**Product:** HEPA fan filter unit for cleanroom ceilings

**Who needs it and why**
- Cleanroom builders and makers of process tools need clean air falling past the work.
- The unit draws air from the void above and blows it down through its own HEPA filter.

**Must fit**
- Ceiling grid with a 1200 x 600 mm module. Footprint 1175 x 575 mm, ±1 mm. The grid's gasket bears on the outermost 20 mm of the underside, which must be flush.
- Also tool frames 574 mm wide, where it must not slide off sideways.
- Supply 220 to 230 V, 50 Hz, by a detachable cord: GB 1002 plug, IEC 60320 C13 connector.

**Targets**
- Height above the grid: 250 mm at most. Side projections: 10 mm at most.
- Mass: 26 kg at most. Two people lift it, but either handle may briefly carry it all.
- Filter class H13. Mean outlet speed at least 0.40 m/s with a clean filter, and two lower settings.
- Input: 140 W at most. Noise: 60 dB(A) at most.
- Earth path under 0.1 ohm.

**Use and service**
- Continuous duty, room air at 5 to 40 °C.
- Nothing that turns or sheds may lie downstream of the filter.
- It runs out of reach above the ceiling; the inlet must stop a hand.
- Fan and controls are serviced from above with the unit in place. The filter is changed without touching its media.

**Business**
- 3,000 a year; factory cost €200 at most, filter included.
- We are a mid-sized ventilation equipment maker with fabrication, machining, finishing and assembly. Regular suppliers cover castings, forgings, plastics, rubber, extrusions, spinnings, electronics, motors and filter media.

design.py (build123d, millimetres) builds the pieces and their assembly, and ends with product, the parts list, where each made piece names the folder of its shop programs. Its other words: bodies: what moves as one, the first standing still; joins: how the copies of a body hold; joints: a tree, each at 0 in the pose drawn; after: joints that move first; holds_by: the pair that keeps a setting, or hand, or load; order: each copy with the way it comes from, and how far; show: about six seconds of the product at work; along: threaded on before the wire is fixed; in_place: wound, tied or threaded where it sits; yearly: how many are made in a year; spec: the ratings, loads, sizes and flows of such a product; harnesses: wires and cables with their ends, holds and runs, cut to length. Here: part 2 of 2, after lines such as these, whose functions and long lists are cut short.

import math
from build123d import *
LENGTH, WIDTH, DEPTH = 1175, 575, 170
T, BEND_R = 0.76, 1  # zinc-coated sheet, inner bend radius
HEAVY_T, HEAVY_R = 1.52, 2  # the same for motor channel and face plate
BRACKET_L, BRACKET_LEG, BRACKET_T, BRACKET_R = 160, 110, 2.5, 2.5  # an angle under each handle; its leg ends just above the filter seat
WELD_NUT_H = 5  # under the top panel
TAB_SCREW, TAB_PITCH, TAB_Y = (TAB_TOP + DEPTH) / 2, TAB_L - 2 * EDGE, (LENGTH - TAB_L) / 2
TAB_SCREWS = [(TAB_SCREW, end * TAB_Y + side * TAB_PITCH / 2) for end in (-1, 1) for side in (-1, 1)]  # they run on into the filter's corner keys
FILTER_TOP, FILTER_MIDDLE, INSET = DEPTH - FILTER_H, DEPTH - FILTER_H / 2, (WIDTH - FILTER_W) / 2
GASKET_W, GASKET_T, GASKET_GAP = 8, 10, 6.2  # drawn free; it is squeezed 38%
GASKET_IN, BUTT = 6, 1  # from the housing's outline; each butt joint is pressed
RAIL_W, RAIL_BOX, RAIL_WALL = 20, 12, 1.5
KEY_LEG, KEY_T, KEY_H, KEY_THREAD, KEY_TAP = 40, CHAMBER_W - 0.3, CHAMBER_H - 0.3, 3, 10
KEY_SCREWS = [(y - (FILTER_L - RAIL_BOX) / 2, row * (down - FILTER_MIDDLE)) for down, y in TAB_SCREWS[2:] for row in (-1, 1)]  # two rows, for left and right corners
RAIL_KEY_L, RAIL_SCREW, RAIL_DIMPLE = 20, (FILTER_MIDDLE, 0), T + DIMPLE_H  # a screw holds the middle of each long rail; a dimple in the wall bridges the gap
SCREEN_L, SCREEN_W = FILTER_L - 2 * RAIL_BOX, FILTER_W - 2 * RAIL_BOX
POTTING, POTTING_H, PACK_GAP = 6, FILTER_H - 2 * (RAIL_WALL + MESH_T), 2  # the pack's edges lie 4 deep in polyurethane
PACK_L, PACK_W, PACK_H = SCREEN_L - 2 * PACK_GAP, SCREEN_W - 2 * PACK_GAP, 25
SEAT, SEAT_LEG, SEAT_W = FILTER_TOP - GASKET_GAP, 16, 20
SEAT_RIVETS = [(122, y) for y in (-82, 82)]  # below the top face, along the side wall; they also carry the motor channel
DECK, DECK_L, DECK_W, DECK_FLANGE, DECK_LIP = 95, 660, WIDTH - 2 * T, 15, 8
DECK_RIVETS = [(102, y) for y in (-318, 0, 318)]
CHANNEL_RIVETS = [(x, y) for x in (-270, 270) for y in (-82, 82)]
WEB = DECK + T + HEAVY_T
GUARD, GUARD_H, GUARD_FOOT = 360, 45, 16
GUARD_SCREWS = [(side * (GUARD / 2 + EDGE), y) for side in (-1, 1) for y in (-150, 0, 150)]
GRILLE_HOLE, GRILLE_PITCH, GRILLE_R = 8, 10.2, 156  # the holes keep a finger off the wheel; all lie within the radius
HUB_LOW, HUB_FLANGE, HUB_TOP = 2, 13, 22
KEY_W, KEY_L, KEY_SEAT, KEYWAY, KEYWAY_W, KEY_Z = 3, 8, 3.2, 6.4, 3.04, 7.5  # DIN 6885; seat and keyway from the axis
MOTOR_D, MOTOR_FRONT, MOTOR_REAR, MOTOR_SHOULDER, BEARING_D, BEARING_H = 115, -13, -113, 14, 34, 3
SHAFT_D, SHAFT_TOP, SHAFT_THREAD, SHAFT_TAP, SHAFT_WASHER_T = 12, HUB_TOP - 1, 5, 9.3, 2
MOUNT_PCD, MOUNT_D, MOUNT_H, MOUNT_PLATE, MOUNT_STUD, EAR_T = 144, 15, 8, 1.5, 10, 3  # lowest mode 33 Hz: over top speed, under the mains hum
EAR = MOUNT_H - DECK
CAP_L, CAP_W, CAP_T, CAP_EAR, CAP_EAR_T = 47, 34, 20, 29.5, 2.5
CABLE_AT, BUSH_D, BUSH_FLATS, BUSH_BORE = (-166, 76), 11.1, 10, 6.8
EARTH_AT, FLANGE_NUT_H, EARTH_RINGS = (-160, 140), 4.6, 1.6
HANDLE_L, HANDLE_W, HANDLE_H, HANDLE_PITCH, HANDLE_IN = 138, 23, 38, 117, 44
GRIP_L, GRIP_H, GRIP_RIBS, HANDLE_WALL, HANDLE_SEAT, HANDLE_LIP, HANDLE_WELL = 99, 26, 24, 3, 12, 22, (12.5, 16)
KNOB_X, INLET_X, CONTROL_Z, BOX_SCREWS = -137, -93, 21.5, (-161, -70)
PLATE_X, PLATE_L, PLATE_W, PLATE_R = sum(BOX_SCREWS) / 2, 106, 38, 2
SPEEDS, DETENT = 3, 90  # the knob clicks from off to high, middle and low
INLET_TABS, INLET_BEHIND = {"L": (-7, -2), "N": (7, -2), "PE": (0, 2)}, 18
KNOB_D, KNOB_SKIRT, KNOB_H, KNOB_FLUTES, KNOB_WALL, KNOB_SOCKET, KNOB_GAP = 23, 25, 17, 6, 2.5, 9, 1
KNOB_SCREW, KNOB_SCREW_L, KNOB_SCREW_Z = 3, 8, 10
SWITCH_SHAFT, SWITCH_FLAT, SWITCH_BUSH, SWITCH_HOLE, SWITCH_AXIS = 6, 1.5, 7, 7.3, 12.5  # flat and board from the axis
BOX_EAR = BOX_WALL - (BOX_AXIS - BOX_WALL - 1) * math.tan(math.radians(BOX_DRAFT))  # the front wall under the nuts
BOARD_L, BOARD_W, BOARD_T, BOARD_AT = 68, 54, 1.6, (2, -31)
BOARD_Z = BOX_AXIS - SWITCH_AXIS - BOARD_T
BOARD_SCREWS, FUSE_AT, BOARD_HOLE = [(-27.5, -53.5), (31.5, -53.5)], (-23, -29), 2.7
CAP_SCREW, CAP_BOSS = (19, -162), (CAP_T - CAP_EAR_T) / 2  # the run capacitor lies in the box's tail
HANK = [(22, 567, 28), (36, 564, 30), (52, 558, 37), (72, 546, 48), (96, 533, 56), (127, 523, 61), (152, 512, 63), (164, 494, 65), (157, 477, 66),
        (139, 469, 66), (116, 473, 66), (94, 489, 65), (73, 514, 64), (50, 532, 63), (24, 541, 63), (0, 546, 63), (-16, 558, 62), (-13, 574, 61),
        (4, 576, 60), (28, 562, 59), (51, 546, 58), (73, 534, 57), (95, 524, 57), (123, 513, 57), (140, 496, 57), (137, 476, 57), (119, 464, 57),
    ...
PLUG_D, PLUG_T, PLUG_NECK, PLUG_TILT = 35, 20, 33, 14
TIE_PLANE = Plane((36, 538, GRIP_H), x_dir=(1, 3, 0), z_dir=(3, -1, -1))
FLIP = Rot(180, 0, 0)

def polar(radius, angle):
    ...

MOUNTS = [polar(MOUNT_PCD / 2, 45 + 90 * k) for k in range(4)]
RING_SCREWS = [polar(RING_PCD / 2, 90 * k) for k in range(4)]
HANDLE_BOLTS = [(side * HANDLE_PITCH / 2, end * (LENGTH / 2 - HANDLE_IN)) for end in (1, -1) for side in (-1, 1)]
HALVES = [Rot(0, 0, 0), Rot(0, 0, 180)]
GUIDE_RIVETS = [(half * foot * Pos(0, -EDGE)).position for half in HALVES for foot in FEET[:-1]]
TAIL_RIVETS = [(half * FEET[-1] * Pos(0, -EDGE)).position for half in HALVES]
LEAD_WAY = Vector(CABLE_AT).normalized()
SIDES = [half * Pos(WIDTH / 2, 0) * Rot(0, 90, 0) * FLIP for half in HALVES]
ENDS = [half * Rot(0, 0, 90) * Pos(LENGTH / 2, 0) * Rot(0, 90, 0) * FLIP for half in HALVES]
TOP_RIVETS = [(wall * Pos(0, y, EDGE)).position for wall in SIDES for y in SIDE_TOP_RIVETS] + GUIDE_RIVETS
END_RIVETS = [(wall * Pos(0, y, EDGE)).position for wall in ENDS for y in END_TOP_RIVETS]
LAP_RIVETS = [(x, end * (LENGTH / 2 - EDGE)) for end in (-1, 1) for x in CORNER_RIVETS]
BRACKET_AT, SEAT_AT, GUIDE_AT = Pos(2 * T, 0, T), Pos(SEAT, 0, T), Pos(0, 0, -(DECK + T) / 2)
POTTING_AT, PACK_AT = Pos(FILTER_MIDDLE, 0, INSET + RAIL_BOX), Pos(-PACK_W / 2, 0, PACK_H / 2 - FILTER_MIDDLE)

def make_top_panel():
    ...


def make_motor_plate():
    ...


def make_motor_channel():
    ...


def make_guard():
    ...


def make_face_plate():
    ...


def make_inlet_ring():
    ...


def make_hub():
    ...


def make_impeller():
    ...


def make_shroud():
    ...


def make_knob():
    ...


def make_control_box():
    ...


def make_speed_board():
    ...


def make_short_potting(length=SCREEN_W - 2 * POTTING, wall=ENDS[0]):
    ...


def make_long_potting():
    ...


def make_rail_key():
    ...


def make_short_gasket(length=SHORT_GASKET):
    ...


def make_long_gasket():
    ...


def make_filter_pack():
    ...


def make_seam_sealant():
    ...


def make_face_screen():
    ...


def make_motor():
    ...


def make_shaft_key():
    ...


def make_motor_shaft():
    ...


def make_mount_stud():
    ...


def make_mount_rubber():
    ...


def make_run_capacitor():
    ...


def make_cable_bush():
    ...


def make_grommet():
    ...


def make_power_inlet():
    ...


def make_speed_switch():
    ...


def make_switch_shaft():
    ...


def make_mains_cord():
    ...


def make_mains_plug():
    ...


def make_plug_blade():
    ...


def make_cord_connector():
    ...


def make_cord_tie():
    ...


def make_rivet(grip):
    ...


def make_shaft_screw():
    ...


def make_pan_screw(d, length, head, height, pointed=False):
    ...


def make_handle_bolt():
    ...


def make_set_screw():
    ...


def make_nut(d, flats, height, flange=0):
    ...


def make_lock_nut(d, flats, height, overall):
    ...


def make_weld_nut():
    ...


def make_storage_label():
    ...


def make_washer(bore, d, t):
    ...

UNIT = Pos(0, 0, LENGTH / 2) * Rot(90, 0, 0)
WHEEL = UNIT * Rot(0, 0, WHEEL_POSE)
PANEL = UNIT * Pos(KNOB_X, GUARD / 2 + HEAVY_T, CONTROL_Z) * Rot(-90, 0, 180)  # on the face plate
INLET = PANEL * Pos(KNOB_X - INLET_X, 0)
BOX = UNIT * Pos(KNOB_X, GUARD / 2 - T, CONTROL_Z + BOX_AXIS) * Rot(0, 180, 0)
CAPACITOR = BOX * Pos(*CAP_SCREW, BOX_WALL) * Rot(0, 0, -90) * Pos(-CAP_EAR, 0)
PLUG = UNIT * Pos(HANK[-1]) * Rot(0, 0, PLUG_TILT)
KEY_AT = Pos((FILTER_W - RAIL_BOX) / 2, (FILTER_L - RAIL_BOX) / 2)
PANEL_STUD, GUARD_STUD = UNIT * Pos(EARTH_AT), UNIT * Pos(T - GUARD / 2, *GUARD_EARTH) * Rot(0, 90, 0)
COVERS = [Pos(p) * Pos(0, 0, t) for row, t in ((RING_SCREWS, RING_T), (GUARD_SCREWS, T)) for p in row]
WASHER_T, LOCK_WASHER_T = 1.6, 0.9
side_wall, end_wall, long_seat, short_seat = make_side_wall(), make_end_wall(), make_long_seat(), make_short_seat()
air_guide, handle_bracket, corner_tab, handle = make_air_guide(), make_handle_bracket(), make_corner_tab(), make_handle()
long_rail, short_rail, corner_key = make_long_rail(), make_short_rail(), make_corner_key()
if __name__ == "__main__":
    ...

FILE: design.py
    long_potting, short_potting, face_screen = make_long_potting(), make_short_potting(), make_face_screen()
    long_gasket, short_gasket = make_long_gasket(), make_short_gasket()
    mount_stud, mount_rubber, plug_blade = make_mount_stud(), make_mount_rubber(), make_plug_blade()
    rivet, plate_rivet, seat_rivet, handle_bolt = make_rivet(2 * T), make_rivet(T + HEAVY_T), make_rivet(2 * T + HEAVY_T), make_handle_bolt()
    cover_screw, stud_screw, small_screw = make_pan_screw(4, 8, 8, 3.1), make_pan_screw(4, 12, 8, 3.1), make_pan_screw(3, 10, 5.6, 2.4)
    board_screw = make_pan_screw(2.2, 6.5, 4.2, 1.8, True)
    flange_nut, handle_nut, box_nut = make_nut(4, 7, FLANGE_NUT_H, 10), make_nut(6, 10, 6, 14.2), make_lock_nut(3, 5.5, 2.4, 4)
    handle_washer, lock_washer, weld_nut = make_washer(6.4, 12, WASHER_T), make_washer(4.1, 7.6, LOCK_WASHER_T), make_weld_nut()
    rail_key, storage_label = make_rail_key(), make_storage_label()
    assembly = Compound(children=[
        UNIT * make_top_panel(),  # Top panel-1
        *[UNIT * Pos(p) * Pos(0, 0, -T) * FLIP * weld_nut for p in RING_SCREWS + GUARD_SCREWS],  # Weld nut
        *[UNIT * wall * side_wall for wall in SIDES],  # Side wall
        *[UNIT * wall * end_wall for wall in ENDS],  # End wall
        *[UNIT * wall * BRACKET_AT * handle_bracket for wall in ENDS],  # Handle bracket
        *[UNIT * wall * SEAT_AT * long_seat for wall in SIDES],  # Long seat
        *[UNIT * wall * SEAT_AT * short_seat for wall in ENDS],  # Short seat
        *[UNIT * wall * Pos(*p) * FLIP * seat_rivet for wall in SIDES for p in SEAT_RIVETS],  # Seat rivet
        UNIT * make_seam_sealant(),  # Seam sealant-1
        *[UNIT * wall * Pos(TAB_SCREW, y, -T) * corner_tab for wall in SIDES for y in (-TAB_Y, TAB_Y)],  # Corner tab
        *[UNIT * wall * Pos(*p, -T) * FLIP * small_screw for wall in SIDES for p in TAB_SCREWS],  # Tab screw
        *[UNIT * wall * Pos(*RAIL_SCREW, RAIL_DIMPLE) * FLIP * small_screw for wall in SIDES],  # Rail screw
        UNIT * Pos(0, 0, -DECK) * make_motor_plate(),  # Motor plate-1
        UNIT * Pos(0, 0, -DECK - T) * make_motor_channel(),  # Motor channel-1
        *[UNIT * half * GUIDE_AT * air_guide for half in HALVES],  # Air guide
        *[UNIT * Pos(p) * rivet for p in TOP_RIVETS],  # Rivet
        *[UNIT * Pos(p.X, p.Y, -DECK - T) * FLIP * rivet for p in GUIDE_RIVETS + TAIL_RIVETS],  # Rivet
        *[UNIT * wall * Pos(*p) * FLIP * rivet for wall in SIDES for p in DECK_RIVETS],  # Rivet
        *[UNIT * Pos(p) * rivet for p in END_RIVETS],  # Rivet
        *[UNIT * wall * Pos(*p) * FLIP * rivet for wall in SIDES for p in LAP_RIVETS],  # Rivet
        *[UNIT * Pos(*p, -DECK) * plate_rivet for p in CHANNEL_RIVETS],  # Plate rivet
        UNIT * make_motor(),  # Motor-1
        WHEEL * make_motor_shaft(),  # Motor shaft-1
        *[UNIT * Pos(p.X, p.Y, -DECK) * mount_stud for p in MOUNTS],  # Mount stud
        *[UNIT * Pos(p.X, p.Y, EAR) * FLIP * mount_stud for p in MOUNTS],  # Mount stud
        *[UNIT * Pos(p.X, p.Y, EAR - MOUNT_H / 2) * mount_rubber for p in MOUNTS],  # Mount rubber
        *[UNIT * Pos(p.X, p.Y, -WEB) * FLIP * flange_nut for p in MOUNTS],  # Flange nut
        *[UNIT * Pos(p.X, p.Y, EAR + EAR_T) * flange_nut for p in MOUNTS],  # Flange nut
        CAPACITOR * make_run_capacitor(),  # Run capacitor-1
        CAPACITOR * Pos(CAP_EAR, 0, CAP_BOSS + CAP_EAR_T) * make_pan_screw(3.5, 9.5, 6.6, 2.9, True),  # Capacitor screw-1
        *[stud * Pos(0, 0, -T) * FLIP * stud_screw for stud in (PANEL_STUD, GUARD_STUD)],  # Earth stud
        *[stud * Pos(0, 0, z) * flange_nut for stud in (PANEL_STUD, GUARD_STUD) for z in (0, FLANGE_NUT_H + EARTH_RINGS)],  # Flange nut
        UNIT * Pos(*CABLE_AT, -DECK) * make_grommet(),  # Grommet-1
        UNIT * Pos(CABLE_AT) * make_cable_bush(),  # Cable bush-1
        WHEEL * make_impeller(),  # Impeller-1
        WHEEL * make_shroud(),  # Shroud-1
        WHEEL * make_hub(),  # Hub-1
        WHEEL * Pos(KEY_SEAT, 0, KEY_Z) * make_shaft_key(),  # Shaft key-1
        WHEEL * Pos(0, 0, HUB_TOP) * make_washer(5.3, 15, SHAFT_WASHER_T),  # Shaft washer-1
        WHEEL * Pos(0, 0, HUB_TOP + SHAFT_WASHER_T) * make_shaft_screw(),  # Shaft screw-1
        UNIT * make_inlet_ring(),  # Inlet ring-1
        UNIT * make_guard(),  # Guard-1
        *[UNIT * place * lock_washer for place in COVERS],  # Lock washer
        *[UNIT * place * Pos(0, 0, LOCK_WASHER_T) * cover_screw for place in COVERS],  # Cover screw
        PANEL * Pos(KNOB_X - PLATE_X, 0) * make_face_plate(),  # Face plate-1
        BOX * make_control_box(),  # Control box-1
        BOX * Pos(0, 0, BOARD_Z) * make_speed_board(),  # Speed board-1
        *[BOX * Pos(*p, BOARD_Z + BOARD_T) * board_screw for p in BOARD_SCREWS],  # Board screw
        *[PANEL * Pos(KNOB_X - x, 0) * small_screw for x in BOX_SCREWS],  # Box screw
        *[PANEL * Pos(KNOB_X - x, 0, -HEAVY_T - T - BOX_EAR) * FLIP * box_nut for x in BOX_SCREWS],  # Box nut
        PANEL * Pos(0, 0, -HEAVY_T) * make_speed_switch(),  # Speed switch-1
        PANEL * Pos(0, 0, -HEAVY_T) * make_switch_shaft(),  # Switch shaft-1
        PANEL * make_nut(SWITCH_BUSH, 10, 2),  # Bush nut-1
        PANEL * Pos(0, 0, KNOB_GAP) * make_knob(),  # Knob-1
        PANEL * Pos(0, -SWITCH_FLAT - KNOB_SCREW_L, KNOB_GAP + KNOB_SCREW_Z) * Rot(90, 0, 0) * make_set_screw(),  # Set screw-1
        INLET * make_power_inlet(),  # Power inlet-1
        *[UNIT * half * Pos(0, LENGTH / 2 - HANDLE_IN) * handle for half in HALVES],  # Handle
        *[UNIT * Pos(*p, HANDLE_SEAT) * handle_washer for p in HANDLE_BOLTS],  # Handle washer
        *[UNIT * Pos(*p, HANDLE_SEAT + WASHER_T) * handle_bolt for p in HANDLE_BOLTS],  # Handle bolt
        *[UNIT * Pos(*p, -2 * T - BRACKET_T) * FLIP * handle_nut for p in HANDLE_BOLTS],  # Handle nut
        *[UNIT * wall * Pos(DEPTH / 2, 0) * storage_label for wall in ENDS],  # Storage label
        *[UNIT * wall * Pos(FILTER_MIDDLE, 0, INSET) * long_rail for wall in SIDES],  # Long rail
        *[UNIT * wall * Pos(FILTER_MIDDLE, 0, INSET) * short_rail for wall in ENDS],  # Short rail
        *[UNIT * half * Pos(0, 0, -FILTER_MIDDLE) * Rot(0, over, 0) * KEY_AT * corner_key for half in HALVES for over in (0, 180)],  # Corner key
        *[UNIT * wall * Pos(FILTER_MIDDLE, 0, INSET + RAIL_BOX / 2) * rail_key for wall in SIDES],  # Rail key
        UNIT * PACK_AT * make_filter_pack(),  # Filter pack-1
        *[UNIT * wall * POTTING_AT * long_potting for wall in SIDES],  # Long potting
        *[UNIT * wall * POTTING_AT * short_potting for wall in ENDS],  # Short potting
        *[UNIT * Pos(0, 0, z) * face_screen for z in (RAIL_WALL - DEPTH, POTTING_H / 2 - FILTER_MIDDLE)],  # Face screen
        *[UNIT * wall * Pos(SEAT + GASKET_GAP / 2, 0, GASKET_IN + GASKET_W / 2) * long_gasket for wall in SIDES],  # Long gasket
        *[UNIT * wall * Pos(SEAT + GASKET_GAP / 2, 0, GASKET_IN + GASKET_W / 2) * short_gasket for wall in ENDS],  # Short gasket
        UNIT * Pos(HANK[0]) * make_mains_cord(),  # Mains cord-1
        UNIT * Pos(HANK[0]) * Rot(0, -90, 90) * make_cord_connector(),  # Cord connector-1
        PLUG * make_mains_plug(),  # Mains plug-1
        *[PLUG * Pos(0, -PLUG_NECK, PLUG_T / 2) * Pos(polar(r, at)) * Rot(0, 0, lean) * plug_blade for r, at, lean in ((10.3, 270, 90), (7.9, 30, 120), (7.9, 150, 60))],  # Plug blade
        UNIT * TIE_PLANE.location * make_cord_tie(),  # Cord tie-1
    ])


def at(x, y, z, place=UNIT):
    return [round(v, 3) for v in (place * Pos(x, y, z)).position]


def way(x, y, z, place=UNIT):
    return at(x, y, z, Rot(*place.orientation))


def copies(name, first, last):
    return [f"{name}-{k}" for k in range(first, last + 1)]


def put(names, side, travel=40):
    return {"put": names, "from": side, "travel": travel}


def made(folder, material, finish):
    return {"folder": folder, "material": material, "finish": finish}


def bought(name, material, finish, grams, **more):
    return {"bought": name, "material": material, "finish": finish, "grams": grams, **more}


def thread(male, d, pitch, start, end):
    return {"male": male, "d": d, "pitch": pitch, "from": [0, 0, start], "to": [0, 0, end]}


def earth_ring(number, layer, x, y):
    stud = (PANEL_STUD, GUARD_STUD)[number - 1]
    return {"on": f"Earth stud-{number}", "by": "ring M4", "at": at(0, 0, FLANGE_NUT_H + layer * EARTH_RINGS / 2, stud), "out": way(x, y, 0, stud), "row": way(0, 0, 1, stud)}


ABOVE, BELOW, RIGHT, LEFT, HEAD, FOOT = way(0, 0, 1), way(0, 0, -1), way(1, 0, 0), way(-1, 0, 0), way(0, 1, 0), way(0, -1, 0)
SHEET = "galvanised steel DX51D"
MOTOR = "mains fan motor 230 V 70 W, 1300 rpm, capacitor-run, three speed taps, 120 W input, thermal protector, d 115 x 100, shaft 12 mm with keyed, tapped end 10 mm"  # ears and shaft end to order
MOUNT = "chloroprene buffer mount 15 x 8 M4, 70 Shore A, two studs 10 mm"
SWITCH = "rotary mains switch 20 mm, 250 V 3 A, off and three speeds with detents, D shaft 16, M7, board pins"
CORD = "mains cord set, GB 1002 plug to IEC C13, 10 A, 1.5 m cord 3 x 0.75 mm2"
RIVET = "ISO 15979 blind rivet 3.2 x 6, steel, dome head"
AMPS, LEAD_Z = 0.6, -DECK - 10

product = {
    "name": "HEPA fan filter unit 1175 x 575",
    "yearly": 3000,
    "pieces": {
        "Top panel": made("top_panel", SHEET, "zinc steel"),
        "Side wall": made("side_wall", SHEET, "zinc steel"),
        "End wall": made("end_wall", SHEET, "zinc steel"),
        "Long seat": made("long_seat", SHEET, "zinc steel"),
        "Short seat": made("short_seat", SHEET, "zinc steel"),
        "Handle bracket": made("handle_bracket", SHEET, "zinc steel"),
        "Corner tab": made("corner_tab", SHEET, "zinc steel"),
        "Motor plate": made("motor_plate", SHEET, "zinc steel"),
        "Motor channel": made("motor_channel", SHEET, "zinc steel"),
        "Air guide": made("air_guide", SHEET, "zinc steel"),
        "Guard": made("guard", SHEET, "zinc steel"),
        "Face plate": made("face_plate", SHEET, "zinc steel"),
        "Inlet ring": made("inlet_ring", "aluminium 3003-H14", "black anodised"),
        "Impeller": made("impeller", "PA6-GF30", "black plastic"),
        "Shroud": made("shroud", "PA6-GF30", "black plastic"),
        "Hub": made("hub", "aluminium 6061-T6", "aluminium"),
        "Handle": made("handle", "PA6-GF30", "black plastic"),
        "Knob": {**made("knob", "ABS", "black plastic"),
                 "threads": [{"male": False, "d": KNOB_SCREW, "pitch": 0.5, "from": [0, -KNOB_D / 2, KNOB_SCREW_Z], "to": [0, -SWITCH_SHAFT / 2, KNOB_SCREW_Z]}]},
        "Control box": made("control_box", "ABS V0", "black plastic"),
        "Speed board": made("speed_board", "FR4", "green"),
        "Long rail": made("long_rail", "aluminium 6063-T6", "aluminium"),
        "Short rail": made("short_rail", "aluminium 6063-T6", "aluminium"),
        "Corner key": {**made("corner_key", "aluminium 6063-T6", "aluminium"),
                       "threads": [{"male": False, "d": KEY_THREAD, "pitch": 0.5, "from": [KEY_T / 2, y, z], "to": [-KEY_T / 2, y, z]} for y, z in KEY_SCREWS]},
        "Rail key": {**made("rail_key", "aluminium 6063-T6", "aluminium"),
                     "threads": [{"male": False, "d": KEY_THREAD, "pitch": 0.5, "from": [0, 0, -KEY_T / 2], "to": [0, 0, KEY_T / 2]}]},
        "Long gasket": made("long_gasket", "foam", "black foam"),
        "Short gasket": made("short_gasket", "foam", "black foam"),
        "Long potting": made("long_potting", "cast polyurethane", "white plastic"),
        "Short potting": made("short_potting", "cast polyurethane", "white plastic"),
        "Seam sealant": bought("polyurethane adhesive sealant for cleanrooms, from a cartridge", "rubber PU", "grey rubber", 170),
        "Filter pack": bought(f"HEPA H13 filter media, ePTFE membrane, mini-pleat pack {PACK_L} x {PACK_W} x {PACK_H}", "membrane filter paper", "white", 1000),
        "Face screen": bought(f"expanded aluminium mesh {SCREEN_L} x {SCREEN_W}, powder-coated", "aluminium", "white paint", 190),
        "Motor": bought(MOTOR, "steel shells with copper", "black paint", 3400),
        "Motor shaft": bought(MOTOR, "steel", "steel", 112, threads=[thread(False, SHAFT_THREAD, 0.8, SHAFT_TOP, SHAFT_TOP - SHAFT_TAP)]),
        "Shaft key": bought("DIN 6885 A parallel key 3 x 3 x 8", "steel C45", "steel", 0.5),
        "Shaft washer": bought("DIN 7349 heavy washer M5, 15 x 2, zinc steel", "mild steel", "zinc steel", 2.4),
        "Shaft screw": {"bought": "ISO7380 M5x10", "finish": "zinc steel"},  # a smooth head behind the grille; 3 N m, with thread locker
        "Mount stud": bought(MOUNT, "zinc steel", "zinc steel", 2.9, threads=[thread(True, 4, 0.7, 0, -MOUNT_STUD)]),
        "Mount rubber": bought(MOUNT, "rubber CR, 70 shore a", "black", 1.2, flexible=True),
        "Run capacitor": bought("CBB61 motor run capacitor 4 uF 450 V, safety class S3, with ear and leads", "abs filled with film and resin", "black plastic", 42),
        "Cable bush": bought("nylon strain relief bushing for 6 mm cord, 0.8 mm panel", "pa66", "black plastic", 0.8),
        "Grommet": bought("rubber grommet for a 10 mm hole, 10 x 7, 1 mm panel", "rubber", "black rubber", 0.65, flexible=True),
        "Power inlet": bought("IEC 60320 C14 appliance inlet, 10 A, flange 33 x 25 x 4.5, snap-in for a 1.5 mm panel", "pa6", "black plastic", 11),
        "Speed switch": bought(SWITCH, "zinc steel", "zinc steel", 10, threads=[thread(True, SWITCH_BUSH, 0.75, 0, 5)]),
        "Switch shaft": bought(SWITCH, "aluminium", "aluminium", 1.6),
        "Bush nut": bought("thin panel nut M7x0.75, hexagon 10, 2 thick, brass", "brass", "nickel", 0.88, threads=[thread(False, SWITCH_BUSH, 0.75, 0, 2)]),
        "Mains cord": bought(CORD, "copper wire in pvc", "black plastic", 80),
        "Cord connector": bought(CORD, "pvc", "black plastic", 25),
        "Mains plug": bought(CORD, "pvc", "black plastic", 30),
        "Plug blade": bought(CORD, "brass, nickel plated", "nickel", 1.4),
        "Cord tie": bought("cable tie 3.6 x 200, nylon, 180 N", "pa66", "natural white nylon", 0.96, flexible=True),
        "Rivet": bought(RIVET, "mild steel", "zinc steel", 0.6, set=True),
        "Plate rivet": bought(RIVET, "mild steel", "zinc steel", 0.6, set=True),
        "Seat rivet": bought("ISO 15979 blind rivet 3.2 x 8, steel, dome head", "mild steel", "zinc steel", 0.76, set=True),
        "Tab screw": {"bought": "ISO7045 M3x10"},  # with a locking patch
        "Rail screw": {"bought": "ISO7045 M3x10"},  # the same
        "Cover screw": {"bought": "ISO7045 M4x8"},
        "Lock washer": bought("DIN 127 B spring washer M4", "spring steel", "zinc steel", 0.2),  # drawn flat and without its split
        "Weld nut": bought("round-base weld nut M4, base 14, 5 high", "mild steel", "steel", 1.4, threads=[thread(False, 4, 0.7, 0, WELD_NUT_H)]),
        "Capacitor screw": {"bought": "TAPPING 3.5x9.5"},
        "Earth stud": {"bought": "ISO7045 M4x12"},
        "Flange nut": bought("serrated flange nut M4, class 8, zinc plated", "steel, class 8", "zinc steel", 1.46, threads=[thread(False, 4, 0.7, 0, FLANGE_NUT_H)]),
        "Set screw": {"bought": "ISO4026 M3x8"},
        "Box screw": {"bought": "ISO7045 M3x10"},
        "Box nut": {"bought": "ISO10511 M3"},
        "Board screw": {"bought": "TAPPING 2.2x6.5"},
        "Handle bolt": {"bought": "ISO4762 M6x25", "finish": "zinc steel"},
        "Handle washer": {"bought": "ISO7089 M6"},
        "Storage label": bought("printed vinyl label 100 x 50, self-adhesive: STORE FLAT, TIPS OVER ON END", "pvc", "white plastic", 1.4),
        "Handle nut": bought("serrated flange nut M6, class 8, zinc plated, DIN 6923", "steel, class 8", "zinc steel", 3.8, threads=[thread(False, 6, 1, 0, 6)]),
    },
    "bodies": {
        "housing": ["Top panel-1"],
        "wheel": ["Motor shaft-1", "Shaft key-1", "Hub-1", "Impeller-1", "Shroud-1", "Shaft washer-1", "Shaft screw-1"],
        "knob": ["Switch shaft-1", "Knob-1", "Set screw-1"],
    },
    "joins": [
        *[[f"{inner}-{k}", f"{wall} wall-{k}", "weld"] for inner, wall in (("Long seat", "Side"), ("Short seat", "End"), ("Handle bracket", "End")) for k in (1, 2)],  # spot welds
        *[[nut, "Top panel-1", "weld"] for nut in copies("Weld nut", 1, 10)],  # projection welds
        *[["Seam sealant-1", f"{name}-{k}", "glue"] for name in ("Side wall", "End wall", "Long seat", "Short seat") for k in (1, 2)],
        ["Seam sealant-1", "Top panel-1", "glue"],
        ["Impeller-1", "Hub-1", "overmould"],
        ["Shroud-1", "Impeller-1", "weld"],  # ultrasonic, blade by blade; the joints are drawn as welded
        ["Speed switch-1", "Speed board-1", "solder"],
        ["Power inlet-1", "Face plate-1", "snap"],
        ["Grommet-1", "Motor plate-1", "snap"],
        ["Cable bush-1", "Top panel-1", "snap"],
        *[[f"{size} potting-{k}", inner, "glue"] for size in ("Long", "Short") for k in (1, 2) for inner in ("Filter pack-1", *copies("Face screen", 1, 2))],
        *[[f"{size} {name}-{k}", f"{size} rail-{k}", "glue"] for size in ("Long", "Short") for k in (1, 2) for name in ("potting", "gasket")],
        *[[f"Corner key-{k}", rail, "glue"] for k, long, short in ((1, 1, 1), (2, 2, 1), (3, 2, 2), (4, 1, 2)) for rail in (f"Long rail-{long}", f"Short rail-{short}")],
        *[[f"Long rail-{long}", f"Short rail-{short}", "glue"] for long in (1, 2) for short in (1, 2)],  # sealed mitres
        *[[f"{piece}-{k}", f"{base}-{k}", "glue"] for piece, base in (("Rail key", "Long rail"), ("Storage label", "End wall")) for k in (1, 2)],
        ["Cord tie-1", "Handle-1", "tie"],
        ["Cord tie-1", "Mains cord-1", "tie"],
    ],
    "joints": [
        {"name": "fan", "type": "hinge", "on": "housing", "moves": "wheel", "at": at(0, 0, MOTOR_FRONT), "axis": ABOVE},
        {"name": "speed", "type": "hinge", "on": "housing", "moves": "knob", "at": at(0, 0, 0, PANEL), "axis": FOOT, "range": [0, SPEEDS * DETENT],
         "holds_by": ["Speed switch-1", "Switch shaft-1"]},  # its detents: off, then high, so that the motor starts, middle and low
    ],
    "harnesses": [
        {"name": "Capacitor", "after": "Capacitor screw-1",
         "ends": {"capacitor": {"on": "Run capacitor-1", "by": "lead", "at": at(-CAP_L / 2, 0, CAP_T / 2, CAPACITOR), "out": HEAD, "row": LEFT},
                  "board": {"board": "Speed board-1", "ref": "J3"}},
         "runs": [["capacitor", 55, "board"]],
         "wires": [["AUX", "board.2", "capacitor.1", "0.5 mm2 black", AMPS], ["N", "board.1", "capacitor.2", "0.5 mm2 blue", AMPS]]},
        {"name": "Mains", "after": "Power inlet-1",
         "ends": {"inlet": {"on": "Power inlet-1", "by": "spade 6.3", "at": at(0, INLET_TABS["L"][1], -INLET_BEHIND, INLET), "out": FOOT,
                            "pins": {pin: at(*INLET_TABS[pin], -INLET_BEHIND, INLET) for pin in "LN"}},
                  "board": {"board": "Speed board-1", "ref": "J1"}},
         "runs": [["inlet", 90, at(-41, -62, 22, BOX), at(-27, -79, 18, BOX), "board"]],
         "wires": [["L", "inlet.L", "board.1", "0.75 mm2 brown", AMPS], ["N", "inlet.N", "board.2", "0.75 mm2 blue", AMPS]]},
        {"name": "Earth", "after": "Power inlet-1",
         "ends": {"inlet": {"on": "Power inlet-1", "by": "spade 6.3", "at": at(*INLET_TABS["PE"], -INLET_BEHIND, INLET), "out": FOOT},
                  "guard": earth_ring(2, 1, -0.6, -0.8)},
         "runs": [["guard", 145, at(-148, 76, 24), at(-108, 104, 16), "inlet"]],
         "wires": [["PE", "inlet.1", "guard.1", "1 mm2 green-yellow"]]},
        {"name": "Bond", "after": "Power inlet-1",  # this loop and the motor's let the guard lie upside down beside its place
         "ends": {"panel": {**earth_ring(1, 0, 1, 0), "after": "Cover screw-4"}, "guard": earth_ring(2, 0, -0.8, 0.6)},
         "runs": [["panel", 180, at(-110, 140, 4), at(-90, 125, 4), at(-105, 105, 4), at(-140, 104, 8), "guard"]],
         "wires": [["PE", "guard.1", "panel.1", "1 mm2 green-yellow"]]},
        {"name": "Motor", "after": "Cable bush-1",
         "ends": {"motor": {"on": "Motor-1", "by": "lead", "at": at(*LEAD_WAY * MOTOR_D / 2 + Vector(0, 0, LEAD_Z)), "out": way(*LEAD_WAY)},
                  "board": {"board": "Speed board-1", "ref": "J2", "fitted_in_place": True},
                  "stud": {**earth_ring(1, 1, 0, -1), "fitted_in_place": True}},
         "holds": {"top": {"by": "Cable bush-1", "at": at(*CABLE_AT, -1.5), "along": ABOVE},
                   "web": {"by": "tape", "on": "Motor channel-1", "at": at(*LEAD_WAY * 135 - Vector(0, 0, WEB + 3.2)), "along": way(*LEAD_WAY)}},
         "runs": [{"via": ["motor", 80, "web", 148, at(-155, 71, LEAD_Z - 4), at(*CABLE_AT, -DECK), at(*CABLE_AT, -DECK / 2), "top"], "cover": "sleeve"},
                  ["top", 170, at(-167, 60, 15), at(-167, 34, 11), at(-156, 20, 10), at(-144, 34, 11), at(-142, 70, 14), at(-143, 92, 27), "board"],
                  ["top", 65, "stud"]],
         "wires": [["N", "board.1", "motor.1", "0.5 mm2 blue", AMPS], ["HIGH", "board.2", "motor.2", "0.5 mm2 brown", AMPS],
                   ["MID", "board.3", "motor.3", "0.5 mm2 red", AMPS], ["LOW", "board.4", "motor.4", "0.5 mm2 white", AMPS],
                   ["AUX", "board.5", "motor.5", "0.5 mm2 black", AMPS], ["PE", "stud.1", "motor.6", "1 mm2 green-yellow"]]},
    ],
    "order": [
        {"put": ["Motor plate-1"]},
        put(copies("Air guide", 1, 2), ABOVE),
        put(copies("Rivet", 11, 16), BELOW),
        put(["Motor channel-1"], BELOW),
        put(copies("Plate rivet", 1, 4), ABOVE),
        put(["Grommet-1"], ABOVE),
        *[step for k, side, inside in ((1, RIGHT, LEFT), (2, LEFT, RIGHT)) for step in (
            {"group": f"side {k}", "steps": [{"put": [f"Side wall-{k}"]}, put([f"Long seat-{k}"], inside)]},
            put([f"@side {k}"], side),
            put(copies("Rivet", 3 * k + 14, 3 * k + 16) + copies("Seat rivet", 2 * k - 1, 2 * k), side))],
        *[step for k, side, inside in ((1, HEAD, FOOT), (2, FOOT, HEAD)) for step in (
            {"group": f"end {k}", "steps": [{"put": [f"End wall-{k}"]}, put([f"Short seat-{k}"], inside), put([f"Handle bracket-{k}"], inside, 70)]},
            put([f"@end {k}"], side, 80))],
        put(copies("Rivet", 27, 30), RIGHT),
        put(copies("Rivet", 31, 34), LEFT),
        *[put([f"Mount stud-{k}", f"Mount rubber-{k}", f"Mount stud-{k + 4}"], ABOVE, 110) for k in range(1, 5)],
        put(copies("Flange nut", 1, 4), BELOW, 100),
        put(["Motor-1", "Motor shaft-1"], ABOVE, 130),
        put(copies("Flange nut", 5, 8), ABOVE, 110),
        {"group": "top", "steps": [{"put": ["Top panel-1"]}, put(copies("Weld nut", 1, 10), BELOW), put(["Earth stud-1"], BELOW), put(["Flange nut-9"], ABOVE)]},
        {"put": ["Seam sealant-1"], "in_place": "poured"},  # gunned; the top panel is laid on it wet
        put(["@top"], ABOVE, 50),
        put(copies("Rivet", 1, 10) + copies("Rivet", 23, 26), ABOVE),
        put(["Cable bush-1"], ABOVE),  # it is closed round the motor's lead as it goes in
        put(copies("Handle", 1, 2), ABOVE),
        put(copies("Handle washer", 1, 4), ABOVE),
        put(copies("Handle bolt", 1, 4), ABOVE, 60),
        put(copies("Handle nut", 1, 4), BELOW, 180),
        put(["Shaft key-1"], way(1, 0, 0, WHEEL), 10),
        {"group": "wheel", "steps": [{"put": ["Hub-1"]}, put(["Impeller-1"], ABOVE, 110), put(["Shroud-1"], ABOVE, 60)]},  # the impeller is moulded round the hub
        put(["@wheel"], ABOVE, 130),
        put(["Shaft washer-1"], ABOVE),
        put(["Shaft screw-1"], ABOVE),
        {"group": "board", "steps": [{"put": ["Speed board-1"]}, put(["Speed switch-1", "Switch shaft-1"], BELOW)]},
        {"group": "control", "steps": [
            {"put": ["Control box-1"]},
            put(["@board"], BELOW, 50),
            put(copies("Board screw", 1, 2), BELOW, 50),
            put(["Run capacitor-1"], BELOW, 50),
            put(["Capacitor screw-1"], BELOW, 50)]},
        {"group": "guard", "steps": [
            {"put": ["Guard-1"]},
            {"put": ["@control"], "path": [way(0, -18, 0), way(0, 0, -60)]},
            put(["Face plate-1"], HEAD),
            put(copies("Box screw", 1, 2), HEAD),
            put(copies("Box nut", 1, 2), FOOT, 8),
            put(["Bush nut-1"], HEAD),
            put(["Knob-1"], HEAD),
            put(["Set screw-1"], BELOW),
            put(["Earth stud-2"], LEFT),
            put(["Flange nut-11"], RIGHT, 15),
            put(["Power inlet-1"], HEAD, 60),
            put(["Flange nut-12"], RIGHT, 15)]},
        put(["Inlet ring-1"], ABOVE, 60),
        put(copies("Lock washer", 1, 4), ABOVE),
        put(copies("Cover screw", 1, 4), ABOVE),
        put(["Flange nut-10"], ABOVE),
        put(["@guard"], ABOVE, 60),
        put(copies("Lock washer", 5, 10), ABOVE, 60),
        put(copies("Cover screw", 5, 10), ABOVE, 60),
        *[{"group": f"frame end {k}", "steps": [{"put": [f"Short rail-{k}"]}, put([f"Corner key-{right}"], RIGHT, 50), put([f"Corner key-{left}"], LEFT, 50)]}
          for k, right, left in ((1, 1, 2), (2, 4, 3))],
        {"group": "filter", "steps": [
            {"put": ["Long rail-1"]},
            put(["Rail key-1"], HEAD, 620),  # slid along the rail's chamber
            put(copies("Face screen", 1, 2), LEFT),
            put(["Filter pack-1"], LEFT),
            put(["Long rail-2"], LEFT),
            put(["Rail key-2"], HEAD, 620),
            put(["@frame end 1"], HEAD, 50),
            put(["@frame end 2"], FOOT, 50),
            *[{"put": [f"{size} potting-{k}"], "in_place": "poured"} for size in ("Long", "Short") for k in (1, 2)],  # the frame stands on each side in turn
            *[put(copies(f"{size} gasket", 1, 2), ABOVE) for size in ("Long", "Short")]]},
        put(["@filter"], BELOW, 60),  # the housing is pressed down on its gasket until both lie flush on the bench
        *[step for k, side in ((1, RIGHT), (2, LEFT)) for step in (put(copies("Corner tab", 2 * k - 1, 2 * k), side), put(copies("Tab screw", 4 * k - 3, 4 * k), side), put([f"Rail screw-{k}"], side))],
        put(["Storage label-1"], HEAD),
        put(["Storage label-2"], FOOT),
        put(["Mains cord-1", "Cord connector-1", "Mains plug-1", *copies("Plug blade", 1, 3)], ABOVE, 60),
        {"put": ["Cord tie-1"], "in_place": "tied"},
    ],
    "show": [{"move": {"speed": SPEEDS * DETENT}, "seconds": 1.5}, {"move": {"fan": 1800}, "seconds": 4, "steady": True}, {"move": {"speed": 0}, "seconds": 1}],
    "spec": {
        "size": [WIDTH, None, LENGTH], "grams": 23700, "volts": 230, "watts": 120, "rpm": 1300, "range_c": [5, 40],  # size without rivet heads and cord
        "mates": [["Long rail-1", "FFU", at(0, 0, -DEPTH), BELOW]],  # the filter's frame lies on the gasket of a 1200 x 600 ceiling grid
        "loads": [{"on": f"Handle-{k}", "newtons": 250, "way": ABOVE} for k in (1, 2)],
        "flows": [{"of": "air", "bar": 0.0012, "in": at(9 * GRILLE_PITCH, 0, GUARD_H - 5), "out": at(0, 450, 3.5 - DEPTH)}],
    },
}
